**Kick-off: portable PA loudspeaker cabinet**

Hire firms and small venues want one passive, full-range loudspeaker cabinet for both the audience and the stage floor. Today they carry two kinds. We plan 2,000 a year.

**Use**
- It stands on a floor, sits on a 35 mm speaker pole, hangs from eyebolts, or lies on stage as a monitor.
- Lying down, it aims 35 to 55 degrees above the floor, with its plugs in place and clear of the boards.
- The wide side of its sound pattern must suit the audience whether the cabinet stands or lies.

**Size and mass**
- Upright, at most 600 mm high, 350 mm wide and 350 mm deep, to fit the van racks.
- At most 18 kg, carried in one hand.

**Sound and signal**
- The amplifiers in the racks give 300 W continuous into 8 ohms.
- Cables end in four-pole twist-lock speaker plugs, 76 mm long. A second cabinet must be able to link from the first.
- 115 dB continuous at 1 m.
- 65 Hz to 16 kHz within 10 dB.

**Loads**
- Handle: three times the cabinet's weight.
- Pole: 300 N upwards when the cabinet is set down hard.
- Hanging: crews carry M8 eyebolts to DIN 580 with 30 mm shanks, and 24 × 2 mm washers. They need points on the top, bottom, both sides and rear. Any one point must hold five times the cabinet's weight.
- Front: a hand leaning with 250 N.
- Transport: knocks of 30 g in the van, with everything inside staying in place.

**Environment**
Indoor and covered stages, damp storage, daily loading and scuffing.

Processes and suppliers are open. Please come back with a layout, the load cases worked out, and a list of what still needs testing.

## Design

**One box that stands, hangs and lies**

I start with the weight, because most loads are multiples of it. I set 15 kg as my goal, but the estimate comes to 16.2 kg, so I work with 160 N. That makes 480 N on the handle and 800 N on one rigging point.

The monitor position sets the plan. A rectangular box with a folding prop keeps the most air, but the prop is a moving piece that gets kicked. I cut one rear corner at 45 degrees instead and lay the cabinet on that face. Cutting both corners would let it lie either way round. It would also take another 1.7 litres, and at this width leave a rear of 73 mm for a connector plate that needs 88 mm. Using the full 350 mm would give back about 30 mm, at the price of bulk. One wedge is enough.

The wedge face is 137 mm wide. I put the centre of gravity about 130 mm behind the front corners, at mid-width, which falls some 45 mm inside the nearer edge of that face. The cabinet lies steadily without feet there.

The plugs now point at the floor. From a straight socket sunk 20 mm into the rear, the floor is only 99 mm away along the plug's axis, and the plug takes 76 mm of that. I tilt the socket floor 25 degrees towards the long side. The axis then falls 20 degrees instead of 45, and the floor is 204 mm away.

**Filling the front**

An 8-inch cone has about 210 cm² of area. A 10-inch one, taken to the middle of its surround, has 330 cm², so the smaller cone would need 1.6 times the stroke for the same bass. A 12-inch frame of about 310 mm would need the full 350 mm of width, and the larger box is harder to carry in one hand. I take the 10-inch.

At 2 kHz the wavelength is 172 mm, already shorter than the cone's 205 mm, so the cone narrows its beam. A compression driver on a horn takes over there. The horn's flange is 190 mm square, and its eight holes repeat every 90 degrees. The crew can turn it to suit a standing or lying cabinet.

Woofer and horn take 450 mm of the 494 mm between top and bottom. A round port of the area I want would be 82 mm across. It would fit if the cabinet grew by about 50 mm, which the brief allows, but that adds some 0.6 kg. The corners beside the woofer's round rim are empty, so I close two of them with 9 mm strips under the brace. Each triangular duct has 85 mm legs at the baffle and 72.5 mm at its inner end, which gives 53 cm² for the pair at the narrowest.

The inside is 506 cm² by 49.4 cm, or 25 litres, and about 22 remain after drivers and brace. With a mean duct area of 60 cm² and 113 mm of length plus about 60 mm for the ends, the tuning is 343/2π × √(0.0060/(0.022 × 0.173)), about 68 Hz.

The woofer's 63.5 mm coil has 0.35 mm of air on each side. With 18.5 m of wire in 0.75 T it pushes 14 N per ampere. The working stroke is 6 mm. The surround goes taut at 11 mm, while the back plate lies 16 mm below the coil, so cloth stops the cone before metal does. The crossover's woofer coil is 1.5 mH, rated 8 A against the 6.1 A that 300 W draws. With 4.7 µF it turns over at 1.9 kHz.

**Wood, and steel where it hangs**

A moulded shell would need very large tools for 2,000 sets a year, and metal inserts at every rigging point. Birch plywood needs a router and a saw. I use 15 mm for the shell and 18 mm for the baffle. Walls sit in rebates 7 mm deep in the top and bottom, and the brace sits in 5 mm grooves, so no groove passes half the thickness. Inside corners suit the cutter, rims are rounded 6 mm, and the glued shell is filled and sprayed.

The twelve M8 points have weld nuts on 3 mm steel behind the wood. An outward pull presses the steel against the panel, and the small wood screws only locate it. The thread starts 18 mm down and is 10 mm long, which a 30 mm shank fills. An 800 N pull on the top spreads over about 11,000 mm² of glued rim, or 0.07 MPa on average.

The handle is a 28 mm bar left between two hand holes in the top, over the centre of gravity. As a simple beam of 115 mm, it sees 480 × 115/4 = 13,800 N·mm. Its rounded section has about 890 mm³, so the stress is 15.5 MPa, under half of what birch plywood stands in bending. An ABS cup under it keeps the box airtight and carries none of the weight.

The pole enters a closed die-cast cup 75 mm deep, tapering from 37.4 to 35.4 mm. Its flange bears upwards on the wood, so the screws don't carry the cabinet. Set 41 mm further back, the cup would have more room behind the woofer, but the cabinet would lean forward on its pole with 6.6 N·m and take away some of the stand's margin against tipping. So the cup stands under the centre of gravity, 7.5 mm below the woofer's magnet, and one bottom rigging point sits 76 mm behind the cup's axis, clear of its flange.

Pole cup, connector plate and woofer basket are A380 castings. The horn is moulded in PA6-GF30, with draft and even walls. The grille is 1.5 mm steel, punched 53% open, bent and powder coated. Its rivet nut holes are punched 7.2 mm because the coat closes them by 0.14 mm. Foam seals are die-cut 3 mm thick and pressed to 2 mm in rebates, with the flange bearing solid beside them. Magnets, coils, cones, diaphragm, sockets and fasteners are bought.

**Getting it all in**

Brackets and T-nuts go on while the panels are flat. The baffle, with brace and port walls, is glued into the bottom. Rear, wedge and sides follow, then the top with its handle cup. After painting, the crossover enters through the woofer's hole. The pole cup comes next, since it would block the board's way. Then come the connector plate, horn, woofer and grille.

**Check against the brief**

- Volume, 2,000 a year: routing, sawing and die-cutting suit it. The casting and moulding tools are heavy for this number. Not costed.
- Size: met, 532 × 317 × 311 mm with feet.
- Mass: 16.2 kg estimated against 18; to be weighed.
- One-hand carrying and handle load: the bar holds by the sum above; the whole top with its glue joints, and the balance, to be tested.
- Standing on a floor: met, the centre of gravity lies about 69 mm inside the nearest line between two feet.
- Monitor angle: met, 45 degrees. Plug clearance: met, 204 mm along the axis.
- Pattern for standing or lying: turning it is met, by four horn positions, though each change means taking off the grille. How wide the horn spreads each way isn't shown yet and has to be measured.
- 300 W into 8 ohms: the woofer coil is rated for it; heating to be tested.
- Plugs and linking: met, two four-pole sockets in parallel.
- 115 dB: I estimate 94 dB at 1 W, and 300 W adds 25 dB, so 119 dB before heating losses. To be tested.
- 65 Hz to 16 kHz: missed for now. The values and ratings of the crossover's capacitors and resistors still have to be worked out from the real drivers' response and impedance; then the range is to be tested.
- Pole: fit met; 300 N to be tested.
- Rigging: positions and thread met; 800 N to be tested at each kind of point.
- 250 N on the grille: to be tested.
- 30 g: about 380 N on the compression driver, and more on the heavier woofer; to be tested.
- Damp and scuffing: painted wood and zinced steel; to be tested. Blackening alone won't keep rust off in damp storage, so the outer screws are zinc-plated and passivated black.

Some weak spots stay open. A full-power tone near 55 Hz would drive the port air to an estimated 48 m/s, so users should set a 60 Hz low cut. Whether they can is still to be asked of the buyer. The cut slows the air only a little near the 68 Hz tuning, so the ducts must also get more area, and more length to keep that tuning. Eyebolts with short shanks don't reach the threads, and those a little under 30 mm catch only part of them. Each point needs a marking for the 30 mm shank, which isn't in the model yet. The crossover's capacitors and resistors aren't drawn yet, and its values need tuning on the real drivers. The badge is glued to the grille foam only and needs pins into the steel, and fixing the crossover board needs a short screwdriver.

design.py (build123d, millimetres) builds the pieces and their assembly, and ends with product, the parts list, where each made piece names the folder of its shop programs. Its other words: bodies: what moves as one, the first standing still; joins: how the copies of a body hold; joints: a tree, each at 0 in the pose drawn; holds_by: the pair that keeps a setting, or hand, or load; cables: drawn only; order: each copy with the way it comes from, and how far; show: about six seconds of the product at work; slings: cloth or cord fast to two bodies; yearly: how many are made in a year; spec: the ratings, loads, sizes and flows of such a product. Part 1 of 2:

FILE: design.py
"""Passive 10-inch two-way PA loudspeaker, 8 ohms, 300 W, crossed at 2 kHz, lying on its wedge face as a stage monitor.

The cabinet is laid out upright: x across, y back from the front corners, z up from the bottom.
Each panel has its outer face at z = 0."""
from collections import namedtuple
from functools import cache
from math import asin, copysign, cos, degrees, radians, sin, tan

from build123d import *


# Shell
HEIGHT, HALF, DEPTH, BOW = 524, 159.5, 294, 17
TAPER, WEDGE, WEDGE_Y = 7.5, 45, 197
PLY, CORNER_R, RIM_R = 15, 8, 6
REBATE, GROOVE, PLAY = 7, 5, 0.2  # joints
BAFFLE_Y, BAFFLE_T, CUTTER_R = 40, 18, 8
BRACE_Z, BRACE_RIM, BRACE_R, BRACE_GAP, BRACE_CHAMFER = 309, 35, 12, 76, 10
PORT_LEG, PORT_RIM, PORT_DEPTH, PORT_T = 85, 3, 95, 9  # two ducts under the brace tune 22 litres to 68 Hz
GRIP_Y, GRIP_BAR, GRIP_SLOT = 130, 28, (115, 35, 12)  # a bar between two hand holes in the top, over the centre of gravity
CUP_DEEP, CUP_DRAFT, CUP_RIM, CUP_SCREW = 35, 2, 8, (67, 58)  # the cup under it keeps the box airtight
BATTEN_W, BATTEN_L, BATTEN_MITRE = 100, 46, 20
DAMPING, DAMPING_S, DAMPING_Z = (120, 170, 10), 205, (110, 410)
GASKET, SEATED, SEAL_W = 3, 2, 4.5  # each foam seal is squeezed a third in a rebate, and its flange bears solid beside it

# Grille
FOAM_T, FOAM_SET = 4, 1.5
GRILLE_T, GRILLE_ARC, GRILLE_BEND_R, GRILLE_REACH = 1.5, 10, 1.5, 39
MESH_AF, MESH_PITCH, MESH_ROWS, MESH_COLUMNS = 9.5, 13, 41, 19  # 53% open
GRILLE_SCREW_S, GRILLE_SCREW_PITCH = 26, 229
TAPE, PAD = (18, 1.5), (40, 12, 6)  # both are squeezed a third, against rattle
RIVET_HEAD, RIVET_HEAD_D, RIVET_D, RIVET_L = 1, 10, 7, 9  # the grille's rivet nuts bear on the sides with their heads
RIVET_HOLE = 7.2  # the powder coat closes it to the standard 7 mm hole of an M5 rivet nut
BADGE, BADGE_Z = (35, 22, 1), 42

# Hardware
FOOT_D, FOOT_H, FOOT_R, FOOT_HEEL, FOOT_BORE, FOOT_WEB = 41, 8, 4, 2, 13, 2.5
FEET_XY = [(116, 26), (-116, 26), (74, 256), (-24, 256)]
SOCKET_Y, SOCKET_D, SOCKET_PCD, SOCKET_SINK = GRIP_Y, 104, 86, 1.5  # under the centre of gravity, like the grip above it
SOCKET_BORE, SOCKET_DEEP, SOCKET_DRAFT, SOCKET_HOLE = 35.4, 75, 0.75, 50  # takes the standard 35 mm speaker pole
FLANGE, WALL = 4, 3  # castings and mouldings
# The M8 x 1.25 rigging threads lie behind wood and steel: they take DIN 580 eyebolts with the long, 30 mm shank, on washers.
RIG_S, RIG_IN, RIG_UP = 82, 23, 33  # from the front, and from the inside corner
RIG_XY = [(0, 206), (43, 266)]  # behind the pole socket
RIG_REAR_Z = (360, 450)
STEEL, BRACKET_W, BRACKET_LEG, BRACKET_SCREW = 3, 30, 46, (8, 39)
NUT_PLATE, NUT_PLATE_SCREW, NUT_HOLE, WELD_NUT_H = (64, 24), 23, 10.5, 10
PLATE, PLATE_Z, PLATE_SCREW, PLATE_R = (88, 165), 140, (35, 73.5), 8
DISH, DISH_DEEP, DISH_TILT, JACK_PITCH = (54, 120), 20, 25, 56  # the tilt lifts the plugs off the stage in the monitor position
JACK_HOLE, JACK_SCREW, JACK_FLANGE, JACK_L = 24, (9.5, 12), (26, 31, 3), 31  # D-size cut-out of a four-pole twist-lock socket
T_NUT_D, M4_WASHER, M6_WASHER = 6.5, (9, 4.3, 0.8), (18, 6.4, 1.6)
PILOT, FOOT_PILOT, PILOT_DEEP = 2.5, 3, 12
CLEAR = {3: 3.4, 3.5: 4, 4.2: 4.5, 5: 5.5, 6: 6.6, 8: 9}
HEAD = 2.24  # ISO 10642 head over thread

# Crossover
BOARD, BOARD_Z, BOARD_SCREW, BOARD_HOLE, SPACER = (110, 190, 1.6), 140, (49, 89), 4.3, 6
WIRE_PADS, WIRE_PITCH, WIRE_HOLE = {"J1": (29, -79), "J2": (-28, -79), "J3": (-28, 79)}, 7.8, 2.1
RELIEF_Y, RELIEF_HOLE = 89, 3.2  # each wire is laced through a hole beside its pad
BASS_COIL_D, TREBLE_COIL_D, CHOKE_H, BASS_COIL_XY, TREBLE_COIL_XY = 50, 40, 32, Vector(12, -50), Vector(15, 72)
BASS_LEAD, TREBLE_LEAD = Vector(17.9, 0), Vector(14, 0)

# Woofer, z = 0 under its flange
WOOFER_Z, WOOFER_D, WOOFER_FLATS, WOOFER_PCD, WOOFER_HOLE = 165, 264, 260, 245, 225
RIM_IN, LAND_Z, LAND_IN, LAND_OUT, BASE_Z, BASE_IN, BASE_PCD = 108, -60, 66, 90, -78, 38, 96
WINDOWS, WINDOW_ANGLE, STRIP_R, STRIP_T, TAB, TAB_PITCH = 6, 38, 77, 1.5, Vector(22, 0, -9), 12
YOKE_D, YOKE_T, MAGNET, VENT_D = 145, 8, (156, 80, 20), 25
COIL_D, COIL_L, FORMER_T, WINDING_T, AIR = 63.5, 16, 0.25, 0.7, 0.35  # 18.5 m of wire in 0.75 T: 14 N an ampere
SKIN, GLUE, CONE_R, NECK_Z, CAP_R, CAP_H = 0.5, 0.05, 96, -52, 50, 18
STROKE, TAUT = 6, 11  # at 300 W and 58 Hz, and where the surround stops the cone, 5 before the coil would strike

# Horn and compression driver
HORN_Z, HORN_W, HORN_HOLE, HORN_SCREW, HORN_L, HORN_SKIN = 398, 190, 154, (36, 87), 100, 3.5
HUB_R, EAR_R, EAR_T = 22, 12, 4.5
THROAT, DRIVER_PCD = 25.4, 76  # standard 1-inch exit with two M6 on a 76 mm circle
HORN_ROWS = [  # z, half width, half height, fullness, keystone: narrow at the top, wide at the bottom
    (-HORN_L, THROAT / 2, THROAT / 2, 2, 0), (-85, 13.5, 19.5, 2.2, 0), (-68, 15.5, 28.5, 2.6, 0.03),
    (-48, 22, 39, 3.2, 0.08), (-23, 39, 53, 4, 0.14), (FLANGE, 62, 70, 5, 0.17)]
POLE_PLATE_D, POLE_PLATE_T, RING, GAP_PLATE_T = 96, 10, (100, 45, 15), 4
DOME_D, DOME_H, DOME_AIR, FOIL, CARRIER_D, CARRIER_T, COVER_PCD = 35.5, 8, 0.3, 0.3, 72, 1.5, 62
REGISTER_D, REGISTER_DEEP, REGISTER_PLAY = 48, 1, 0.1  # bored with the gap, it centres the diaphragm's coil
PLUG_SEAT, PLUG_L, PLUG_SLOTS = (20, 31), 10, 6
COVER_R, COVER_H = 23, 12

# Sizes that follow
SLOPE, LIP = tan(radians(TAPER)), PLY - REBATE
BOW_R = (HALF**2 + BOW**2) / (2 * BOW)
FOAM_R = BOW_R - FOAM_SET
GRILLE_R, GRILLE_L = FOAM_R - FOAM_T, HEIGHT - 2 * PLY - 2
FORMER_R = COIL_D / 2 + FORMER_T
POLE_D, GAP_D = COIL_D - 2 * AIR, 2 * (FORMER_R + WINDING_T + AIR)
POLE_L = POLE_PLATE_T + RING[2] + GAP_PLATE_T
DOME_POLE_D, DOME_GAP_D = DOME_D - 2 * DOME_AIR, DOME_D + 2 * (FOIL + DOME_AIR)
DOME_TAB = Vector(CARRIER_D / 2 + 5, 0, CARRIER_T + 9)
NECK, CONE_RIM = Vector(FORMER_R + GLUE, NECK_Z), Vector(CONE_R - 5, FLANGE - SKIN)
INSIDE = HALF - PLY / cos(radians(TAPER))  # half the width between the sides, at the front
BAFFLE_HALF, BAFFLE_BACK = INSIDE - BAFFLE_Y * SLOPE + GROOVE - 1, BAFFLE_Y + BAFFLE_T
PORT_X, PORT_Z = INSIDE - BAFFLE_BACK * SLOPE, BRACE_Z - PLY / 2  # the duct's corner between side and brace
CUP = (GRIP_SLOT[0] + 2 * RIM_R, GRIP_BAR + 2 * (GRIP_SLOT[1] + RIM_R), GRIP_SLOT[2] + RIM_R)
FOAM_ARC = degrees(asin((INSIDE - 0.5) / FOAM_R))
PLATE_RECESS = (PLATE[0] + 1, PLATE[1] + 1, PLATE_R + 0.5)
PLATE_HOLE = (DISH[0] + 2 * WALL + 2, DISH[1] + 2 * WALL + 2, PLATE_R + WALL + 1)
OPENINGS = {"Woofer": Circle(WOOFER_HOLE / 2), "Horn": RectangleRounded(HORN_HOLE, HORN_HOLE, CUTTER_R),
            "Socket": Circle(SOCKET_HOLE / 2), "Plate": RectangleRounded(*PLATE_HOLE), "Throat": Circle(THROAT / 2 + PLAY)}
SEAL_SEATS = {name: offset(opening, SEAL_W) for name, opening in OPENINGS.items()}
THROAT_SEAT_D = THROAT + 2 * (PLAY + SEAL_W)
MESH_RISE = MESH_PITCH * sin(radians(60))
UP, DOWN = (Align.CENTER, Align.CENTER, Align.MIN), (Align.CENTER, Align.CENTER, Align.MAX)
FLIP = Rot(180, 0, 0)


def circle(d, count, start=0):
    return [Pos(Vector(d / 2, 0).rotate(Axis.Z, start + k * 360 / count)) for k in range(count)]


def corners(x, y):
    return [Pos(i * x, j * y) for i in (-1, 1) for j in (-1, 1)]


def moved(places, by):
    return [place * by for place in places]


def at(frame, z):
    return [frame * Pos(0, 0, z)]


def lifted(places, z):
    return moved(places, Pos(0, 0, z))


def within(frame, places):
    return [frame * place for place in places]


# Frames of the panels and units in the upright cabinet
Wall = namedtuple("Wall", "frame x0 x1 mitre0 mitre1")
PLAN = [Vector(HALF, 0), Vector(HALF - DEPTH * SLOPE, DEPTH),
        Vector(-HALF + WEDGE_Y * SLOPE + (DEPTH - WEDGE_Y) * tan(radians(WEDGE)), DEPTH),
        Vector(-HALF + WEDGE_Y * SLOPE, WEDGE_Y), Vector(-HALF, 0)]
FRONT_BEVEL = TAPER - degrees(asin((HALF - PLY / 2) / BOW_R))
MITRES = [FRONT_BEVEL, (90 - TAPER) / 2, (90 - WEDGE) / 2, (WEDGE - TAPER) / 2, FRONT_BEVEL]


def wall(k, share):
    """The wall from corner k to the next, its origin at that share of its width."""
    run = PLAN[k + 1] - PLAN[k]
    frame = Plane(PLAN[k] + run * share, x_dir=run, z_dir=(run.Y, -run.X, 0)).location
    return Wall(frame, -share * run.length, (1 - share) * run.length, MITRES[k], MITRES[k + 1])


WALLS = LONG, REAR, SLANT, SHORT = wall(0, 0), wall(1, 0.5), wall(2, 0.5), wall(3, 1)
SIDES = [(LONG.frame, 1), (SHORT.frame, -1)]
TOP, BOTTOM = Pos(0, 0, HEIGHT), Rot(0, 180, 0)
BAFFLE = Pos(0, BAFFLE_Y, 0) * Rot(90, 0, 0)
PORT = Pos(PORT_X - PORT_LEG / 2, BAFFLE_BACK + PORT_DEPTH / 2, PORT_Z - PORT_LEG / 2) * Rot(0, -135, 0)
HANDLE = TOP * Pos(0, GRIP_Y, -PLY) * FLIP
BATTENS = [Pos(0, BAFFLE_Y, z) for z in (1.5 * PLY, HEIGHT - 1.5 * PLY)]
GRILLE = Pos(0, 0, HEIGHT / 2)
WOOFER, HORN = BAFFLE * Pos(0, WOOFER_Z), BAFFLE * Pos(0, HORN_Z)
DRIVER = HORN * Pos(0, 0, -HORN_L) * FLIP
SOCKET = Pos(0, SOCKET_Y, SOCKET_SINK) * BOTTOM
CONNECTOR, DISH_FLOOR = REAR.frame * Pos(0, PLATE_Z), Pos(0, 0, -DISH_DEEP) * Rot(0, -DISH_TILT, 0)
CROSSOVER = SLANT.frame * Pos(0, BOARD_Z, -PLY - SPACER) * Rot(0, 180, 0)
STRIP = WOOFER * Rot(0, 0, -60) * Pos(STRIP_R, 0, LAND_Z)
POSE = Pos(HEIGHT / 2, 0, 0) * Rot(-WEDGE, 0, 0) * Rot(0, -90, 0) * Pos(-SLANT.frame.position)

# Hole patterns
WOOFER_HOLES = circle(WOOFER_PCD, 8, 22.5)
HORN_HOLES = corners(*HORN_SCREW) + corners(*HORN_SCREW[::-1])  # the horn fits in four positions
SOCKET_HOLES, PLATE_HOLES, BOARD_HOLES = circle(SOCKET_PCD, 4, 45), corners(*PLATE_SCREW), corners(*BOARD_SCREW)
BASE_HOLES, COVER_HOLES, DRIVER_HOLES = circle(BASE_PCD, 4, 45), circle(COVER_PCD, 4, 45), circle(DRIVER_PCD, 2)
CHOKES = [Pos(BASS_COIL_XY), Pos(TREBLE_COIL_XY)]
RELIEF_HOLES = {ref: [Vector(x + pole * WIRE_PITCH, copysign(RELIEF_Y, y)) for pole in (0, 1)] for ref, (x, y) in WIRE_PADS.items()}
HAND_HOLES, CUP_HOLES = [Pos(0, GRIP_Y + k * (GRIP_BAR + GRIP_SLOT[1]) / 2) for k in (-1, 1)], corners(*CUP_SCREW)
JACKS = [DISH_FLOOR * Pos(0, k * JACK_PITCH / 2) for k in (-1, 1)]
JACK_HOLES = [Pos(-k * JACK_SCREW[0], k * JACK_SCREW[1]) for k in (-1, 1)]
GRILLE_HOLES = [Pos(0, k * GRILLE_SCREW_PITCH) for k in (-1, 0, 1)]
BRACKET_HOLES = [Pos(k * BRACKET_SCREW[0], BRACKET_SCREW[1]) for k in (-1, 1)]
BRACKET_NUTS = [Pos(0, RIG_IN), Pos(0, 0, RIG_UP) * Rot(-90, 0, 0)]
JACK_TABS = circle(14, 4, 45)  # 1+, 1-, 2+, 2-
MESH = [((i - (MESH_COLUMNS - 1 - j % 2) / 2) * MESH_PITCH, (j - MESH_ROWS // 2) * MESH_RISE)
        for j in range(MESH_ROWS) for i in range(MESH_COLUMNS - j % 2)]
NUT_PLATE_HOLES = [Pos(k * NUT_PLATE_SCREW, 0) for k in (-1, 1)]

# Seats of the fittings, z pointing away from the wood
FEET = [Pos(x, y) * BOTTOM for x, y in FEET_XY]
BRACKETS = [side * Pos(hand * RIG_S, z, -PLY) * Rot(0, 0, turn) * Rot(-90, 0, 0)
            for z, turn in ((PLY, 0), (HEIGHT - PLY, 180)) for side, hand in SIDES]
NUT_PLATES = [Pos(x, y, PLY) for x, y in RIG_XY] + [REAR.frame * Pos(0, z, -PLY) * FLIP for z in RIG_REAR_Z]
RIG_SEATS = [b * nut for b in BRACKETS for nut in BRACKET_NUTS] + NUT_PLATES
RIG_SCREWS = moved(RIG_SEATS, Pos(0, 0, -PLY) * FLIP)
FIXINGS = [b * h for b in BRACKETS for h in BRACKET_HOLES] + [p * h for p in NUT_PLATES for h in NUT_PLATE_HOLES]
CUP_FIXINGS = within(HANDLE, CUP_HOLES)
SPACERS = lifted(within(CROSSOVER, BOARD_HOLES + CHOKES), -SPACER)
TAPES = [side * Pos(hand * GRILLE_SCREW_S, HEIGHT / 2, -PLY - RIVET_HEAD) for side, hand in SIDES]
GRILLE_SCREWS = [tape * hole * Pos(0, 0, PLY + RIVET_HEAD) for tape in TAPES for hole in GRILLE_HOLES]
BAFFLE_SCREWS = within(WOOFER, WOOFER_HOLES) + within(HORN, HORN_HOLES)
FLANGE_SCREWS = within(SOCKET, SOCKET_HOLES) + within(CONNECTOR, PLATE_HOLES)
T_NUTS = (moved(BAFFLE_SCREWS, Pos(0, 0, -BAFFLE_T) * FLIP)
          + moved(FLANGE_SCREWS[:4], Pos(0, 0, SOCKET_SINK - PLY) * FLIP) + moved(FLANGE_SCREWS[4:], Pos(0, 0, -PLY) * FLIP))
JACK_SEATS = [CONNECTOR * jack * hole for jack in JACKS for hole in JACK_HOLES]


def on(panel, places):
    """Those of the places that lie on a panel, in its coordinates."""
    local = within(panel.inverse(), places)
    return [p for p in local if abs(p.z_axis.direction.Z) > 0.999 and -BAFFLE_T - 0.1 < p.position.Z < 0.1]


def drill(panel):
    """The holes for all fittings on a panel."""
    for places, d, deep in ((FIXINGS + CUP_FIXINGS + SPACERS, PILOT, PILOT_DEEP), (FEET, FOOT_PILOT, PILOT_DEEP), (T_NUTS, T_NUT_D, None)):
        for place in on(panel, places):
            with Locations(place):
                Hole(d / 2, deep)
    for places, d in ((RIG_SCREWS, 8), (GRILLE_SCREWS, 5)):
        for place in on(panel, places):
            with Locations(place):
                CounterSinkHole(CLEAR[d] / 2, HEAD * d / 2, counter_sink_angle=90)


# Cabinet
@cache
def plan():
    with BuildSketch() as outline:
        with BuildLine():
            Polyline(PLAN)
            ThreePointArc(PLAN[-1], (0, -BOW), PLAN[0])
        make_face()
        fillet(outline.vertices(), CORNER_R)
    return outline.sketch


@cache
def end_blank():
    with BuildPart() as end:
        extrude(plan(), amount=PLY, dir=(0, 0, -1))
        fillet(end.edges().group_by(Axis.Z)[-1], RIM_R)
        with Locations([w.frame * Pos(0, -LIP - PLY, 0) for w in WALLS]):  # rebate for the walls
            Box(HEIGHT * 2, 2 * PLY, 2 * PLY, mode=Mode.SUBTRACT)
        with Locations((0, BAFFLE_Y + BAFFLE_T / 2, -LIP)):  # groove for the baffle
            Box(2 * HALF, BAFFLE_T + PLAY, REBATE, align=DOWN, mode=Mode.SUBTRACT)
    return end.part


def make_top():
    with BuildPart() as top:
        add(end_blank())
        with BuildSketch(), Locations(HAND_HOLES):
            RectangleRounded(*GRIP_SLOT)
        extrude(amount=-PLY, mode=Mode.SUBTRACT)
        fillet(top.edges(Select.LAST).filter_by(Plane.XY), RIM_R)
        drill(TOP)
    return top.part


def make_bottom():
    with BuildPart() as bottom:
        add(end_blank().mirror(Plane.YZ))
        drill(BOTTOM)
        with Locations((0, SOCKET_Y)):
            CounterBoreHole(SOCKET_HOLE / 2, SOCKET_D / 2 + 1, SOCKET_SINK + FLANGE)
            Hole(SOCKET_HOLE / 2 + SEAL_W, SOCKET_SINK + FLANGE + SEATED)
    return bottom.part


def wall_blank(w):
    """A wall with its mitres, its share of the rounded corners, the brace's groove and its holes."""
    x0, x1 = w.x0 - PLY * (w is LONG), w.x1 + PLY * (w is SHORT)
    with BuildPart() as panel:
        with BuildSketch(Plane.XZ.offset(-LIP)):
            Polygon((x0, 0), (x0 + PLY * tan(radians(w.mitre0)), -PLY), (x1 - PLY * tan(radians(w.mitre1)), -PLY), (x1, 0), align=None)
        extrude(amount=2 * LIP - HEIGHT)
        add(w.frame.inverse() * Solid.extrude(plan().face(), (0, 0, HEIGHT)), mode=Mode.INTERSECT)
        start, end = brace_groove(w)
        with BuildSketch(Plane.XY.offset(-PLY)):
            with Locations(((start + end) / 2, BRACE_Z)):
                SlotCenterToCenter(end - start, PLY + PLAY)
        extrude(amount=GROOVE, mode=Mode.SUBTRACT)
        drill(w.frame)
    return panel.part


def brace_groove(w):
    return BAFFLE_BACK if w is LONG else w.x0, -BAFFLE_BACK if w is SHORT else w.x1


def side(w):
    with BuildPart() as panel:
        add(wall_blank(w))
        with Locations(w.frame.inverse() * BAFFLE * Pos(0, HEIGHT / 2, -BAFFLE_T / 2)):  # groove for the baffle
            Box(2 * BAFFLE_HALF, HEIGHT, BAFFLE_T + PLAY, mode=Mode.SUBTRACT)
    return panel.part


def make_long_side():
    return side(LONG)


def make_short_side():
    return side(SHORT)


def make_wedge():
    return wall_blank(SLANT)


def make_rear():
    with BuildPart() as rear:
        add(wall_blank(REAR))
        with BuildSketch(), Locations((0, PLATE_Z)):
            RectangleRounded(*PLATE_RECESS)
        extrude(amount=-FLANGE, mode=Mode.SUBTRACT)
        for outline, deep in ((SEAL_SEATS["Plate"], FLANGE + SEATED), (OPENINGS["Plate"], PLY)):
            with BuildSketch(), Locations((0, PLATE_Z)):
                add(outline)
            extrude(amount=-deep, mode=Mode.SUBTRACT)
    return rear.part


def make_baffle():
    x, y = PORT_X - PORT_RIM, PORT_Z - PORT_RIM
    leg = PORT_LEG - 2 * PORT_RIM
    with BuildPart() as baffle:
        with BuildSketch():
            with Locations((0, HEIGHT / 2)):
                Rectangle(2 * BAFFLE_HALF, HEIGHT - 2 * LIP)
            with BuildSketch(mode=Mode.SUBTRACT) as ports:
                Polygon((x, y - leg), (x, y), (x - leg, y), align=None)
                fillet(ports.vertices(), CUTTER_R)
                mirror(about=Plane.YZ)
        extrude(amount=-BAFFLE_T)
        fillet([edge for mouth in baffle.faces().sort_by(Axis.Z)[-1].inner_wires() for edge in mouth.edges()], RIM_R)
        for outlines, deep in ((SEAL_SEATS, SEATED), (OPENINGS, BAFFLE_T)):
            with BuildSketch():
                add([Pos(0, WOOFER_Z) * outlines["Woofer"], Pos(0, HORN_Z) * outlines["Horn"]])
            extrude(amount=-deep, mode=Mode.SUBTRACT)
        drill(BAFFLE)
    return baffle.part


def make_brace():
    """Its two arms reach the baffle and roof the ducts; their chamfers clear the horn's T-nuts."""
    with BuildPart() as brace:
        with BuildSketch() as outline:
            Polygon(*PLAN, align=None)
            offset(amount=GROOVE - PLY, kind=Kind.INTERSECTION)
            split(bisect_by=Plane.XZ.offset(-BAFFLE_BACK), keep=Keep.BOTTOM)
            with BuildSketch(mode=Mode.SUBTRACT) as window:
                Polygon(*PLAN, align=None)
                offset(amount=GROOVE - PLY - BRACE_RIM, kind=Kind.INTERSECTION)
                split(bisect_by=Plane.XZ.offset(-BAFFLE_BACK - PORT_DEPTH), keep=Keep.BOTTOM)
                Rectangle(BRACE_GAP, BAFFLE_BACK + PORT_DEPTH + BRACE_RIM, align=(Align.CENTER, Align.MIN))
                fillet(window.vertices(), BRACE_R)
            chamfer(outline.vertices().group_by(Axis.Y)[0].sort_by(Axis.X)[1:3], BRACE_CHAMFER)
        extrude(amount=PLY / 2, both=True)
    return brace.part


def make_right_port_wall():
    with BuildPart() as strip:
        Box(3 * PORT_LEG, PORT_DEPTH, PORT_T, align=UP)
        fillet(strip.edges().filter_by(Axis.X).group_by(Axis.Y)[-1].sort_by(Axis.Z)[0], RIM_R)
        split(bisect_by=Plane(PORT.inverse() * Pos(0, 0, PORT_Z)), keep=Keep.BOTTOM)
        split(bisect_by=Plane(PORT.inverse() * LONG.frame * Pos(0, 0, -PLY)), keep=Keep.BOTTOM)
    return strip.part


def make_left_port_wall():
    return make_right_port_wall().mirror(Plane.YZ)

def make_batten():
    with BuildPart() as batten:
        with BuildSketch():
            Trapezoid(BATTEN_W, BATTEN_L, 90 - BATTEN_MITRE, align=(Align.CENTER, Align.MIN), rotation=180)
        extrude(amount=PLY / 2, both=True)
    return batten.part


def pad(size):
    with BuildPart() as sheet:
        with BuildSketch():
            RectangleRounded(*size[:2], 1)
        extrude(amount=size[2])
    return sheet.part


def make_damping():
    return pad(DAMPING)

# Grille
def bowed(radius, thickness, half_angle, length):
    with BuildPart() as sheet:
        with BuildSketch(Plane.XY.offset(-length / 2)):
            with BuildLine():
                CenterArc((0, BOW_R - BOW), radius - thickness / 2, -90 - half_angle, 2 * half_angle)
            trace(line_width=thickness)
        extrude(amount=length, dir=(0, 0, 1))
    return sheet.part


def grille_skin():
    """On the outer face, from the middle: the end of the bow, the sharp corner, and the flange's end."""
    bow_end = Vector(0, BOW_R - BOW) + Vector(0, -GRILLE_R).rotate(Axis.Z, GRILLE_ARC)
    flange = Plane(LONG.frame * Pos(GRILLE_REACH, 0, -PLY - RIVET_HEAD))
    return bow_end, flange.intersect(Axis(bow_end, Vector(1, 0).rotate(Axis.Z, GRILLE_ARC))), flange.origin


def make_grille():
    bow_end, corner, tip = grille_skin()
    with BuildPart() as hexagon:
        with BuildSketch(Plane.XZ.offset(GRILLE_R)):
            RegularPolygon(MESH_AF / 2, 6, major_radius=False, rotation=30)
        extrude(amount=2 * GRILLE_T, both=True)
    with BuildPart() as grille:
        with BuildSketch():
            with BuildLine():
                ThreePointArc((-bow_end.X, bow_end.Y), (0, BOW_R - BOW - GRILLE_R), bow_end)
                for k in (1, -1):
                    FilletPolyline([(k * p.X, p.Y) for p in (bow_end, corner, tip)], radius=GRILLE_BEND_R + GRILLE_T)
                offset(amount=GRILLE_T, side=Side.LEFT)
            make_face()
        extrude(amount=GRILLE_L / 2, both=True)
        with Locations(lifted(within(GRILLE.inverse(), GRILLE_SCREWS), -PLY - RIVET_HEAD)):
            Hole(RIVET_HOLE / 2, 2 * GRILLE_T)
        with Locations([Pos(0, BOW_R - BOW, z) * Rot(0, 0, degrees(s / (GRILLE_R - GRILLE_T / 2))) for s, z in MESH]):
            add(hexagon.part, mode=Mode.SUBTRACT)
    return grille.part


def make_grille_foam():  # reticulated, open to sound
    return bowed(FOAM_R, FOAM_T, FOAM_ARC, HEIGHT - 2 * PLY)


def make_grille_tape():
    with BuildPart() as tape:
        add(pad((TAPE[0], GRILLE_L, TAPE[1])))
        with Locations(GRILLE_HOLES):
            Hole(RIVET_HEAD_D / 2 + 0.5)
    return tape.part


def make_batten_pad():
    return pad(PAD)


def make_badge():
    return pad(BADGE)


# Hardware
def turned(*profile, rounds=()):
    """A solid of revolution about z from (r, z) corners; rounds: (corner's number, radius)."""
    with BuildPart() as body:
        with BuildSketch(Plane.XZ) as section:
            Polygon(*profile, align=None)
            for k, radius in rounds:
                fillet(section.vertices().sort_by_distance(profile[k])[0], radius)
        revolve(axis=Axis.Z)
    return body.part


def ring(outer, inner, height):
    return turned((inner / 2, 0), (outer / 2, 0), (outer / 2, height), (inner / 2, height))


def make_foot():
    r, hole = FOOT_D / 2, CLEAR[4.2] / 2
    return turned((hole, 0), (r, 0), (r, FOOT_H), (FOOT_BORE / 2, FOOT_H), (FOOT_BORE / 2 - 0.2, FOOT_WEB), (hole, FOOT_WEB),
                  rounds=[(1, FOOT_HEEL), (2, FOOT_R), (3, 0.5), (4, 0.5)])


def cup_body(grow):
    """The room for the fingers under the bar, or with grow the cup's outside."""
    with BuildPart() as body:
        with BuildSketch():
            RectangleRounded(CUP[0] + 2 * grow, CUP[1] + 2 * grow, CUP[2] + grow)
        extrude(amount=CUP_DEEP + grow, taper=CUP_DRAFT)
        fillet(body.edges().group_by(Axis.Z)[-1], RIM_R + grow)
    return body.part


def make_handle_cup():
    with BuildPart() as cup:
        with BuildSketch():
            RectangleRounded(*(size + 2 * (WALL + CUP_RIM) for size in CUP[:2]), RIM_R)
        extrude(amount=WALL, taper=CUP_DRAFT)
        add(cup_body(WALL))
        fillet(cup.faces().filter_by(Plane.XY).sort_by(Axis.Z)[1].inner_wires()[0].edges(), WALL / 2)
        add(cup_body(0), mode=Mode.SUBTRACT)
        with Locations(CUP_HOLES):
            Hole(CLEAR[3.5] / 2)
    return cup.part


def socket_casting():
    r = SOCKET_BORE / 2
    mouth = r + SOCKET_DEEP * tan(radians(SOCKET_DRAFT))
    return turned((0, -SOCKET_DEEP), (r, -SOCKET_DEEP), (mouth, 0), (SOCKET_D / 2, 0), (SOCKET_D / 2 - 0.2, -FLANGE),
                  (mouth + WALL, -FLANGE), (r + WALL, -SOCKET_DEEP - WALL), (0, -SOCKET_DEEP - WALL),
                  rounds=[(1, 1), (2, 1.5), (5, 2), (6, 4)])


def make_pole_socket():
    with BuildPart() as socket:
        add(socket_casting())
        with Locations(SOCKET_HOLES):
            CounterSinkHole(CLEAR[5] / 2, HEAD * 5 / 2, 2 * FLANGE, 90)
    return socket.part


def dish(grow):
    """The connector plate's hollow, or with grow its outside."""
    with BuildPart() as body:
        with BuildSketch():
            RectangleRounded(DISH[0] + 2 * grow, DISH[1] + 2 * grow, PLATE_R + grow)
        extrude(amount=-2 * DISH_DEEP, taper=5)
        split(bisect_by=Plane(DISH_FLOOR).offset(-grow))
        fillet(body.faces().sort_by(Axis.Z)[0].edges(), 1.5 + grow)
    return body.part


def plate_casting():
    with BuildPart() as plate:
        with BuildSketch():
            RectangleRounded(*PLATE, PLATE_R)
        extrude(amount=-FLANGE, taper=2)
        add(dish(WALL))
        fillet(plate.faces().filter_by(Axis.Z).sort_by_distance((PLATE[0] / 2, 0, -FLANGE))[0].inner_wires()[0].edges(), 1)
        add(dish(0), mode=Mode.SUBTRACT)
    return plate.part


def make_connector_plate():
    with BuildPart() as plate:
        add(plate_casting())
        with Locations(PLATE_HOLES):
            CounterSinkHole(CLEAR[5] / 2, HEAD * 5 / 2, 2 * FLANGE, 90)
        with Locations(JACKS):
            Hole(JACK_HOLE / 2, 2 * WALL)
            with Locations(JACK_HOLES):
                Hole(CLEAR[3] / 2, 2 * WALL)
    return plate.part


def make_bracket():
    with BuildPart() as bracket:
        with BuildSketch(Plane.YZ):
            with BuildLine():
                FilletPolyline((BRACKET_LEG, 0), (0, 0), (0, BRACKET_LEG), radius=2 * STEEL)
                offset(amount=STEEL, side=Side.RIGHT)
            make_face()
        extrude(amount=BRACKET_W / 2, both=True)
        with Locations(BRACKET_NUTS):
            Hole(NUT_HOLE / 2, 2 * STEEL)
        with Locations(BRACKET_HOLES):
            Hole(CLEAR[3.5] / 2, 2 * STEEL)
    return bracket.part


def make_nut_plate():
    with BuildPart() as plate:
        with BuildSketch():
            RectangleRounded(*NUT_PLATE, STEEL)
            Circle(NUT_HOLE / 2, mode=Mode.SUBTRACT)
            with Locations(NUT_PLATE_HOLES):
                Circle(CLEAR[3.5] / 2, mode=Mode.SUBTRACT)
        extrude(amount=STEEL)
    return plate.part


def gasket(name):
    with BuildPart() as sheet:
        with BuildSketch():
            add(SEAL_SEATS[name])
            offset(amount=-PLAY)
            add(OPENINGS[name], mode=Mode.SUBTRACT)
        extrude(amount=GASKET)
    return sheet.part


def make_woofer_gasket():
    return gasket("Woofer")


def make_horn_gasket():
    return gasket("Horn")


def make_socket_gasket():
    return gasket("Socket")


def make_plate_gasket():
    return gasket("Plate")


def make_throat_gasket():
    return gasket("Throat")


def make_crossover():
    with BuildPart() as board:
        Box(*BOARD, align=UP)
        with Locations(BOARD_HOLES + CHOKES):
            Hole(BOARD_HOLE / 2)
        with Locations(*RELIEF_HOLES.values()):
            Hole(RELIEF_HOLE / 2)
        with Locations(*WIRE_PADS.values()), Locations((0, 0), (WIRE_PITCH, 0)):
            Hole(WIRE_HOLE / 2)
        with Locations([coil + k * lead for coil, lead in ((BASS_COIL_XY, BASS_LEAD), (TREBLE_COIL_XY, TREBLE_LEAD)) for k in (-1, 1)]):
            Hole(WIRE_HOLE / 2)
    return board.part


# Woofer
def basket_bowl():
    """The room inside: the floor on the top plate, the spider's land, and the wall up to the rim."""
    floor = BASE_Z + FLANGE
    return turned((0, floor), (LAND_IN - 8, floor), (LAND_IN, LAND_Z), (LAND_OUT - 2, LAND_Z), (RIM_IN, FLANGE), (0, FLANGE), rounds=[(1, 1.5), (3, 1)])


def basket_window():
    """It takes the whole wall between the spider's land and the rim, and widens downward for draft."""
    with BuildPart() as window:
        for z, grow in ((LAND_Z - FLANGE - 1, 3), (FLANGE + 1, 0)):
            with BuildSketch(Plane.XY.offset(z)):
                with BuildLine():
                    rim = CenterArc((0, 0), RIM_IN + 3 + grow, -(WINDOW_ANGLE + grow) / 2, WINDOW_ANGLE + grow)
                    share = (LAND_OUT - 2.5 - grow / 2) / rim.radius
                    Polyline(rim @ 1, rim @ 1 * share, rim @ 0 * share, rim @ 0)
                make_face()
        loft(ruled=True)
    return window.part


def basket_casting():
    with BuildPart() as basket:
        add(turned((BASE_IN - 3, FLANGE), (WOOFER_D / 2, FLANGE), (WOOFER_D / 2 - 0.2, 0), (RIM_IN + 2.5, 0), (LAND_OUT + 0.5, LAND_Z - FLANGE),
                   (LAND_IN + 2, LAND_Z - FLANGE), (LAND_IN - 6, BASE_Z), (BASE_IN, BASE_Z), rounds=[(3, 0.8), (5, 1.5)]))
        add(basket_bowl(), mode=Mode.SUBTRACT)
        with BuildSketch(Plane.XY.offset(FLANGE)):
            Rectangle(WOOFER_FLATS, WOOFER_FLATS)
        extrude(amount=BASE_Z - FLANGE, taper=2, mode=Mode.INTERSECT)
        with PolarLocations(0, WINDOWS):
            add(basket_window(), mode=Mode.SUBTRACT)
    return basket.part


def make_basket():
    with BuildPart() as basket:
        add(basket_casting())
        with Locations(WOOFER_HOLES + BASE_HOLES):
            Hole(CLEAR[5] / 2)
        with Locations(WOOFER.inverse() * STRIP):
            Hole(3 / 2, 2 * FLANGE)  # M3
    return basket.part


def make_top_plate():
    with BuildPart() as plate:
        add(ring(YOKE_D, GAP_D, YOKE_T))
        with Locations(BASE_HOLES):
            Hole(5 / 2)  # M5
    return plate.part


def make_back_plate():
    """z = 0 is the magnet's seat; the pole is vented."""
    top, draft = MAGNET[2] + YOKE_T, YOKE_T * tan(radians(5))
    return turned((VENT_D / 2, -YOKE_T), (YOKE_D / 2 - draft, -YOKE_T), (YOKE_D / 2, 0), (POLE_D / 2, 0), (POLE_D / 2, top), (VENT_D / 2, top),
                  rounds=[(3, 1)])


def skin(line):
    """A thin shell of revolution on a line that runs outward in (r, z)."""
    with BuildPart() as shell:
        with BuildSketch(Plane.XZ):
            with BuildLine():
                add(line)
                offset(amount=SKIN, side=Side.LEFT)
            make_face()
        revolve(axis=Axis.Z)
    return shell.part


def cone_line():
    with BuildLine() as line:
        FilletPolyline(NECK + (SKIN, -3), NECK + (SKIN, 0), CONE_RIM, (CONE_R, FLANGE - SKIN), radius=2)
    return line.line


def rolls(start, end, z, count, rise):
    """The corners of corrugations between two radii."""
    return [(start + k * (end - start) / (2 * count), z + rise * (k % 2)) for k in range(2 * count + 1)]


def make_cone():
    return skin(cone_line())


def spider_line():
    with BuildLine() as line:
        FilletPolyline((NECK.X, LAND_Z + 3), (NECK.X, LAND_Z), *rolls(NECK.X + 3, LAND_IN, LAND_Z, 5, 2), (LAND_IN + 6, LAND_Z), radius=1)
    return line.line


def make_spider():
    return skin(spider_line())


def surround_line():
    """Two rolls of 17 mm of cloth over a span of 13: taut at 11 each way."""
    with BuildLine() as line:
        FilletPolyline((CONE_RIM.X + 1, FLANGE), *rolls(CONE_R, RIM_IN + 1, FLANGE, 2, 4), (RIM_IN + 9, FLANGE), radius=1.5)
    return line.line


def make_surround():
    return skin(surround_line())


def cap_line():
    slope = (CONE_RIM - NECK - (SKIN, 0)).normalized()
    foot = NECK + (SKIN, 0) + slope * ((CAP_R - NECK.X) / slope.X) + Vector(-slope.Y, slope.X) * SKIN
    with BuildLine() as line:
        TangentArc((0, foot.Y + CAP_H), foot, tangent=(1, 0))
        Line(foot, foot + slope * 4)
    return line.line


def make_dust_cap():
    return skin(cap_line())


def make_voice_coil():
    low, top = BASE_Z - (YOKE_T + COIL_L) / 2, NECK_Z + 5
    return turned((COIL_D / 2, low), (FORMER_R + WINDING_T, low), (FORMER_R + WINDING_T, low + COIL_L), (FORMER_R, low + COIL_L),
                  (FORMER_R, top), (COIL_D / 2, top))


def make_terminal_strip():
    with BuildPart() as strip:
        with Locations((10, 0)):
            Box(29, TAB_PITCH + 9, STRIP_T, align=UP)
        Hole(CLEAR[3] / 2)
        with Locations([TAB + (0, k * TAB_PITCH / 2) for k in (-1, 1)]):
            Box(0.8, 6.3, 13, align=UP)
    return strip.part


# Horn and compression driver
def flare(grow):
    """The horn's air way, or with grow its outside."""
    wires = []
    for z, a, b, n, key in HORN_ROWS:
        ways = [(cos(radians(t)), sin(radians(t))) for t in range(0, 360, 15)]
        unit = [(c / (size := (abs(c) ** n + abs(s) ** n) ** (1 / n)), s / size) for c, s in ways]
        points = [Vector(u * (a * (1 - key * v) + grow), v * (b + grow), z) for u, v in unit]
        wires.append(Wire([Edge.make_spline(points, periodic=True, parameters=list(range(len(points) + 1)))]))
    return Solid.make_loft(wires)


def ears():
    """The outline of the flange that carries the driver."""
    lean = asin((HUB_R - EAR_R) / (DRIVER_PCD / 2))
    x, y = HUB_R / sin(lean), HUB_R / cos(lean)
    with BuildSketch() as outline:
        Polygon((x, 0), (0, y), (-x, 0), (0, -y), align=None)
        fillet(outline.vertices().group_by(Axis.X)[1], HUB_R)
        fillet([outline.vertices().sort_by(Axis.X)[k] for k in (0, -1)], EAR_R)
    return outline.sketch


def horn_body():
    with BuildPart() as body:
        with BuildSketch(Plane.XY.offset(FLANGE)):
            RectangleRounded(HORN_W, HORN_W, CUTTER_R)
        extrude(amount=-FLANGE, taper=1)
        add(flare(HORN_SKIN))
        fillet(body.faces().filter_by(Plane.XY).sort_by(Axis.Z)[1].inner_wires()[0].edges(), 1.5)
        with BuildPart():
            extrude(Pos(0, 0, -HORN_L) * ears(), amount=2 * EAR_T)
            with BuildSketch(Plane.XZ.shift_origin((0, 0, -HORN_L))):  # the ears thicken from the bolts' seats to the neck
                seat = (DRIVER_PCD - M6_WASHER[0]) / 2 - 1
                Polygon((0, 0), (DRIVER_PCD, 0), (DRIVER_PCD, EAR_T), (seat, EAR_T), (0, EAR_T + 0.7), align=None)
                mirror(about=Plane.YZ)
            extrude(amount=2 * HUB_R, both=True, mode=Mode.INTERSECT)
        with Locations(lifted(HORN_HOLES, FLANGE)):
            Hole(CLEAR[5] / 2, 2 * FLANGE)
        with Locations(lifted(DRIVER_HOLES, -HORN_L)):
            Hole(CLEAR[6] / 2, 2 * EAR_T)
    return body.part


def make_horn():
    with BuildPart() as horn:
        add(horn_body())
        add(flare(0), mode=Mode.SUBTRACT)
    return horn.part


def make_pole_plate():
    """z = 0 is the exit face; behind the seal's rebate the bore narrows to the phase plug's seat."""
    r, draft = POLE_PLATE_D / 2, POLE_PLATE_T * tan(radians(5))
    with BuildPart() as plate:
        add(turned((THROAT_SEAT_D / 2, 0), (r - draft, 0), (r, POLE_PLATE_T), (DOME_POLE_D / 2, POLE_PLATE_T), (DOME_POLE_D / 2, POLE_L),
                   (PLUG_SEAT[1] / 2, POLE_L), (PLUG_SEAT[0] / 2, POLE_L - PLUG_L), (THROAT / 2, SEATED), (THROAT_SEAT_D / 2, SEATED),
                   rounds=[(3, 1)]))
        with Locations(DRIVER_HOLES):
            Hole(6 / 2)  # M6
    return plate.part


def make_gap_plate():
    with BuildPart() as plate:
        add(ring(POLE_PLATE_D, DOME_GAP_D, GAP_PLATE_T))
        with Locations((0, 0, GAP_PLATE_T)):
            Hole(REGISTER_D / 2, REGISTER_DEEP)
        with Locations(COVER_HOLES):
            Hole(3 / 2)  # M3
    return plate.part


def plug_body():
    """z = 0 is the end of the pole; the crown lies 0.5 under the dome."""
    rim = DOME_POLE_D / 2 - 0.3
    with BuildPart() as plug:
        with BuildSketch(Plane.XZ):
            with BuildLine():
                TangentArc((0, CARRIER_T + DOME_H - 0.5), (rim, CARRIER_T - 0.1), tangent=(1, 0))
                Polyline((rim, CARRIER_T - 0.1), (rim, 0), (PLUG_SEAT[1] / 2 - GLUE, 0), (PLUG_SEAT[0] / 2 - GLUE, -PLUG_L),
                         (0, -PLUG_L), (0, CARRIER_T + DOME_H - 0.5))
            make_face()
        revolve(axis=Axis.Z)
    return plug.part


def make_phase_plug():
    with BuildPart() as plug:
        add(plug_body())
        with BuildSketch(Plane.XY.offset(-PLUG_L)), PolarLocations(3, PLUG_SLOTS):
            Rectangle(DOME_D / 2, 3, align=(Align.MIN, Align.CENTER))
        extrude(amount=PLUG_L + CARRIER_T + DOME_H, taper=2.5, mode=Mode.SUBTRACT)
    return plug.part

def make_diaphragm():
    """Dome, coil and carrier ring with its spigot and two tabs; z = 0 lies on the gap plate."""
    r, top, spigot, low = DOME_D / 2, CARRIER_T, (REGISTER_D - REGISTER_PLAY) / 2, PLAY - REGISTER_DEEP
    with BuildPart() as diaphragm:
        with BuildSketch(Plane.XZ):
            with BuildLine():
                TangentArc((0, top + DOME_H), (r, top), tangent=(1, 0))
                Polyline((r, top), (r, 0.5 - GAP_PLATE_T), (r + FOIL, 0.5 - GAP_PLATE_T), (r + FOIL, top - FOIL), (COVER_R - 1, top - FOIL),
                         (COVER_R - 1, low), (spigot, low), (spigot, 0), (CARRIER_D / 2, 0), (CARRIER_D / 2, top), (r + FOIL, top))
                TangentArc((0, top + DOME_H + FOIL), (r + FOIL, top), tangent=(1, 0))
                Line((0, top + DOME_H), (0, top + DOME_H + FOIL))
            make_face()
        revolve(axis=Axis.Z)
        with Locations((0, 0, top)):
            with PolarLocations(DOME_TAB.X, 2):  # 4.8 mm push-on tabs, bent up clear of the steel
                Box(8, 4.8, 0.5, align=(Align.MAX, Align.CENTER, Align.MAX))
                Box(0.5, 4.8, DOME_TAB.Z - top, align=(Align.MAX, Align.CENTER, Align.MIN))
        with Locations(COVER_HOLES):
            Hole(CLEAR[3] / 2)
    return diaphragm.part

def make_driver_cover():
    t, r = WALL - 0.5, CARRIER_D / 2
    with BuildPart() as cover:
        add(turned((0, COVER_H), (COVER_R - 1, COVER_H), (COVER_R, 0), (r, 0), (r - 0.2, WALL), (COVER_R + t, WALL),
                   (COVER_R + t - 1, COVER_H + t), (0, COVER_H + t), rounds=[(1, 2), (5, 1), (6, 2 + t)]))
        with Locations(COVER_HOLES):
            Hole(CLEAR[3] / 2)
    return cover.part


# Standard parts
def make_countersunk(d, length):
    with BuildPart() as screw:
        add(turned((0, 0), (HEAD * d / 2, 0), (d / 2, (1 - HEAD) * d / 2), (d / 2, -length), (0, -length)))
        with BuildSketch():
            RegularPolygon(0.31 * d, 6, major_radius=False)
        extrude(amount=-0.4 * d, mode=Mode.SUBTRACT)
    return screw.part


def make_pan_head(d, length, head, high, point=0):
    tip = [(d / 2, point - length), (0.1 * d, -length)] if point else [(d / 2, -length)]
    with BuildPart() as screw:
        add(turned((0, high), (head / 2, high), (head / 2, 0), (d / 2, 0), *tip, (0, -length), rounds=[(1, high / 2)]))
        with Locations((0, 0, high)), PolarLocations(0, 2, angular_range=180):
            Box(head / 2, d / 5, high / 2, align=DOWN, mode=Mode.SUBTRACT)
    return screw.part


def make_hexagon(flats, high, bore=0, shank=None, collar=None):
    with BuildPart() as part:
        with BuildSketch():
            RegularPolygon(flats / 2, 6, major_radius=False)
        extrude(amount=high)
        if shank:
            Cylinder(shank[0] / 2, shank[1], align=DOWN)
        if collar:
            Cylinder(collar[0] / 2, collar[1], align=UP)
        if bore:
            Hole(bore / 2)
    return part.part


def make_flanged_nut(flange, high, barrel, length):
    return turned((2.5, high), (flange / 2, high), (flange / 2, 0), (barrel / 2, 0), (barrel / 2, -length), (2.5, -length))


def make_jack():
    with BuildPart() as jack:
        with BuildSketch():
            RectangleRounded(*JACK_FLANGE[:2], 3)
        extrude(amount=JACK_FLANGE[2])
        add(turned((0, 2), (4.5, 2), (4.5, -18), (10, -18), (10, 5), (11.8, 5), (11.8, -22), (0, -22)))
        add(Pos(0, 0, -1) * ring(20, 9, 5), mode=Mode.SUBTRACT)
        with Locations(JACK_HOLES):
            Hole(CLEAR[3] / 2)
        with Locations(lifted(JACK_TABS, -22)):
            Box(4.8, 0.5, JACK_L - 22, align=DOWN)
    return jack.part


# Where each copy stands in the upright cabinet
PLACES = {
    "Bottom": [BOTTOM], "Top": [TOP], "Baffle": [BAFFLE], "Brace": [Pos(0, 0, BRACE_Z)], "Batten": BATTENS,
    "Long side": [LONG.frame], "Short side": [SHORT.frame], "Rear": [REAR.frame], "Wedge": [SLANT.frame],
    "Right port wall": [PORT], "Left port wall": [Pos(-2 * PORT.position.X, 0, 0) * PORT * Rot(0, -90, 0)],
    "Damping": [w.frame * Pos(x, z, -PLY) * FLIP for w, x, z in
                ((LONG, DAMPING_S, DAMPING_Z[0]), (LONG, DAMPING_S, DAMPING_Z[1]), (SLANT, 0, DAMPING_Z[1]))],
    "Bracket": BRACKETS, "Nut plate": NUT_PLATES, "Weld nut": lifted(RIG_SEATS, STEEL), "Rigging screw": RIG_SCREWS,
    "Bracket screw": lifted(FIXINGS, STEEL), "T-nut": T_NUTS,
    "Handle cup": [HANDLE], "Cup screw": lifted(CUP_FIXINGS, WALL),
    "Foot": FEET, "Foot washer": lifted(FEET, FOOT_WEB), "Foot screw": lifted(FEET, FOOT_WEB + M4_WASHER[2]),
    "Pole socket": [SOCKET], "Socket gasket": at(SOCKET, -FLANGE - SEATED), "Flange screw": FLANGE_SCREWS,
    "Connector plate": [CONNECTOR], "Plate gasket": at(CONNECTOR, -FLANGE - SEATED), "Speaker jack": within(CONNECTOR, JACKS),
    "Jack screw": lifted(JACK_SEATS, JACK_FLANGE[2]), "Jack nut": moved(JACK_SEATS, Pos(0, 0, -WALL) * FLIP),
    "Crossover": [CROSSOVER], "Spacer": SPACERS, "Board screw": lifted(SPACERS[:4], SPACER + BOARD[2]),
    "Bass coil": at(CROSSOVER * CHOKES[0], BOARD[2]), "Treble coil": at(CROSSOVER * CHOKES[1], BOARD[2]),
    "Coil screw": lifted(within(CROSSOVER, CHOKES), BOARD[2] + CHOKE_H),
    "Basket": [WOOFER], "Woofer gasket": at(WOOFER, -SEATED), "Top plate": at(WOOFER, BASE_Z - YOKE_T),
    "Woofer magnet": at(WOOFER, BASE_Z - YOKE_T - MAGNET[2]), "Back plate": at(WOOFER, BASE_Z - YOKE_T - MAGNET[2]),
    "Basket screw": lifted(within(WOOFER, BASE_HOLES), BASE_Z + FLANGE), "Terminal strip": [STRIP], "Strip screw": at(STRIP, STRIP_T),
    "Voice coil": [WOOFER], "Spider": [WOOFER], "Cone": [WOOFER], "Surround": [WOOFER], "Dust cap": [WOOFER],
    "Horn": [HORN], "Horn gasket": at(HORN, -SEATED), "Throat gasket": at(HORN, -HORN_L - SEATED), "Pole plate": [DRIVER],
    "Driver magnet": at(DRIVER, POLE_PLATE_T), "Gap plate": at(DRIVER, POLE_L - GAP_PLATE_T), "Phase plug": at(DRIVER, POLE_L),
    "Diaphragm": at(DRIVER, POLE_L), "Driver cover": at(DRIVER, POLE_L + CARRIER_T),
    "Cover screw": lifted(within(DRIVER, COVER_HOLES), POLE_L + CARRIER_T + WALL),
    "Driver washer": lifted(within(HORN, DRIVER_HOLES), EAR_T - HORN_L), "Driver bolt": lifted(within(HORN, DRIVER_HOLES), EAR_T - HORN_L + M6_WASHER[2]),
    "Baffle screw": lifted(BAFFLE_SCREWS, FLANGE),
    "Grille": [GRILLE], "Grille foam": [GRILLE], "Grille tape": TAPES, "Grille screw": GRILLE_SCREWS,
    "Rivet nut": lifted(GRILLE_SCREWS, -PLY - RIVET_HEAD),
    "Batten pad": moved(BATTENS, Pos(0, -BATTEN_L, 0) * Rot(90, 0, 0)),
    "Badge": [Pos(0, FOAM_SET - BOW + 0.2, BADGE_Z) * Rot(90, 0, 0)],
}


def copies(name, piece):
    return [POSE * place * piece for place in PLACES[name]]


if __name__ == "__main__":
    assembly = Compound(children=[
        *copies("Bottom", make_bottom()),  # Bottom
        *copies("Top", make_top()),  # Top
        *copies("Long side", make_long_side()),  # Long side
        *copies("Short side", make_short_side()),  # Short side
        *copies("Rear", make_rear()),  # Rear
        *copies("Wedge", make_wedge()),  # Wedge
        *copies("Baffle", make_baffle()),  # Baffle
        *copies("Brace", make_brace()),  # Brace
        *copies("Right port wall", make_right_port_wall()),  # Right port wall
        *copies("Left port wall", make_left_port_wall()),  # Left port wall
        *copies("Batten", make_batten()),  # Batten
        *copies("Damping", make_damping()),  # Damping
        *copies("T-nut", make_flanged_nut(17, 1.2, T_NUT_D, 8)),  # T-nut
        *copies("Bracket", make_bracket()),  # Bracket
        *copies("Nut plate", make_nut_plate()),  # Nut plate
        *copies("Weld nut", make_hexagon(13, WELD_NUT_H, 8, collar=(22.5, 2))),  # Weld nut
        *copies("Bracket screw", make_pan_head(3.5, 13, 6.6, 2.9, 2.8)),  # Bracket screw
        *copies("Rigging screw", make_countersunk(8, 30)),  # Rigging screw
        *copies("Handle cup", make_handle_cup()),  # Handle cup
        *copies("Cup screw", make_pan_head(3.5, 13, 6.6, 2.9, 2.8)),  # Cup screw
        *copies("Foot", make_foot()),  # Foot
        *copies("Foot washer", ring(*M4_WASHER)),  # Foot washer
        *copies("Foot screw", make_pan_head(4.2, 13, 8, 3.5, 3.4)),  # Foot screw
        *copies("Pole socket", make_pole_socket()),  # Pole socket
        *copies("Socket gasket", make_socket_gasket()),  # Socket gasket
        *copies("Connector plate", make_connector_plate()),  # Connector plate
        *copies("Plate gasket", make_plate_gasket()),  # Plate gasket
        *copies("Flange screw", make_countersunk(5, 16)),  # Flange screw
        *copies("Speaker jack", make_jack()),  # Speaker jack
        *copies("Jack screw", make_pan_head(3, 12, 5.6, 2.4)),  # Jack screw
        *copies("Jack nut", make_hexagon(5.5, 4, 3)),  # Jack nut
        *copies("Crossover", make_crossover()),  # Crossover
        *copies("Bass coil", ring(BASS_COIL_D, BOARD_HOLE, CHOKE_H)),  # Bass coil
        *copies("Treble coil", ring(TREBLE_COIL_D, BOARD_HOLE, CHOKE_H)),  # Treble coil
        *copies("Spacer", ring(8, 4.2, SPACER)),  # Spacer
        *copies("Board screw", make_pan_head(3.5, 19, 6.6, 2.9, 2.8)),  # Board screw
        *copies("Coil screw", make_pan_head(3.5, 50, 6.6, 2.9, 2.8)),  # Coil screw
        *copies("Basket", make_basket()),  # Basket
        *copies("Top plate", make_top_plate()),  # Top plate
        *copies("Woofer magnet", ring(*MAGNET)),  # Woofer magnet
        *copies("Back plate", make_back_plate()),  # Back plate
        *copies("Basket screw", make_pan_head(5, 10, 9.5, 3.7)),  # Basket screw
        *copies("Terminal strip", make_terminal_strip()),  # Terminal strip
        *copies("Strip screw", make_pan_head(3, 6, 5.6, 2.4)),  # Strip screw
        *copies("Voice coil", make_voice_coil()),  # Voice coil
        *copies("Spider", make_spider()),  # Spider
        *copies("Cone", make_cone()),  # Cone
        *copies("Surround", make_surround()),  # Surround
        *copies("Dust cap", make_dust_cap()),  # Dust cap
        *copies("Woofer gasket", make_woofer_gasket()),  # Woofer gasket
        *copies("Horn", make_horn()),  # Horn
        *copies("Horn gasket", make_horn_gasket()),  # Horn gasket
        *copies("Throat gasket", make_throat_gasket()),  # Throat gasket
        *copies("Pole plate", make_pole_plate()),  # Pole plate
        *copies("Driver magnet", ring(*RING)),  # Driver magnet
        *copies("Gap plate", make_gap_plate()),  # Gap plate
        *copies("Phase plug", make_phase_plug()),  # Phase plug
        *copies("Diaphragm", make_diaphragm()),  # Diaphragm
        *copies("Driver cover", make_driver_cover()),  # Driver cover
        *copies("Cover screw", make_pan_head(3, 8, 5.6, 2.4)),  # Cover screw
        *copies("Driver washer", ring(*M6_WASHER)),  # Driver washer
        *copies("Driver bolt", make_hexagon(10, 4, shank=(6, 14))),  # Driver bolt
        *copies("Baffle screw", make_pan_head(5, 25, 9.5, 3.7)),  # Baffle screw
        *copies("Grille", make_grille()),  # Grille
        *copies("Rivet nut", make_flanged_nut(RIVET_HEAD_D, RIVET_HEAD, RIVET_D, RIVET_L)),  # Rivet nut
        *copies("Grille foam", make_grille_foam()),  # Grille foam
        *copies("Grille tape", make_grille_tape()),  # Grille tape
        *copies("Batten pad", make_batten_pad()),  # Batten pad
        *copies("Grille screw", make_countersunk(5, 25)),  # Grille screw
        *copies("Badge", make_badge()),  # Badge
    ])


# The product
def names(piece, *numbers):
    return [f"{piece}-{n}" for n in numbers or range(1, len(PLACES[piece]) + 1)]


def spot(frame, *point):
    return list((POSE * frame * Pos(*point)).position)


def way(frame, *vector):
    return list(Vector(spot(frame, *vector)) - Vector(spot(frame, 0, 0, 0)))


def put(piece, *numbers, side=(0, 0, 1), travel=30):
    """A step for each copy, which comes from that side of its own frame."""
    return [{"put": [name], "from": way(PLACES[piece][int(name.rpartition("-")[2]) - 1], *side), "travel": travel} for name in names(piece, *numbers)]


def unit(name, steps, frame, side=(0, 0, 1), travel=30):
    """Steps built aside, then put in as one."""
    return [{"group": name, "steps": steps}, {"put": ["@" + name], "from": way(frame, *side), "travel": travel}]


def welded(piece, *numbers):
    """Brackets or nut plates get their nuts, and go onto their panel."""
    nuts = {"Bracket": lambda k: (2 * k - 1, 2 * k), "Nut plate": lambda k: (2 * len(BRACKETS) + k,)}[piece]
    return [step for k in numbers for step in unit(f"{piece} {k}", put(piece, k) + put("Weld nut", *nuts(k), travel=5), PLACES[piece][k - 1])]


def made(material, finish, *pieces):
    return {name: {"folder": name.lower().replace(" ", "_"), "material": material, "finish": finish} for name in pieces}


def nut(name, d, pitch, top, bottom):
    return {"bought": name, "material": "steel", "finish": "zinc steel",
            "threads": [{"male": False, "d": d, "pitch": pitch, "from": [0, 0, top], "to": [0, 0, bottom]}]}


def joined(kind, first, *others):
    return [[first, other, kind] for other in others]


def wire(d, finish, *through):
    """through: (body, frame, point, direction)."""
    return {"d": d, "finish": finish, "through": [[body, spot(frame, *point), way(frame, *heading)] for body, frame, point, heading in through]}
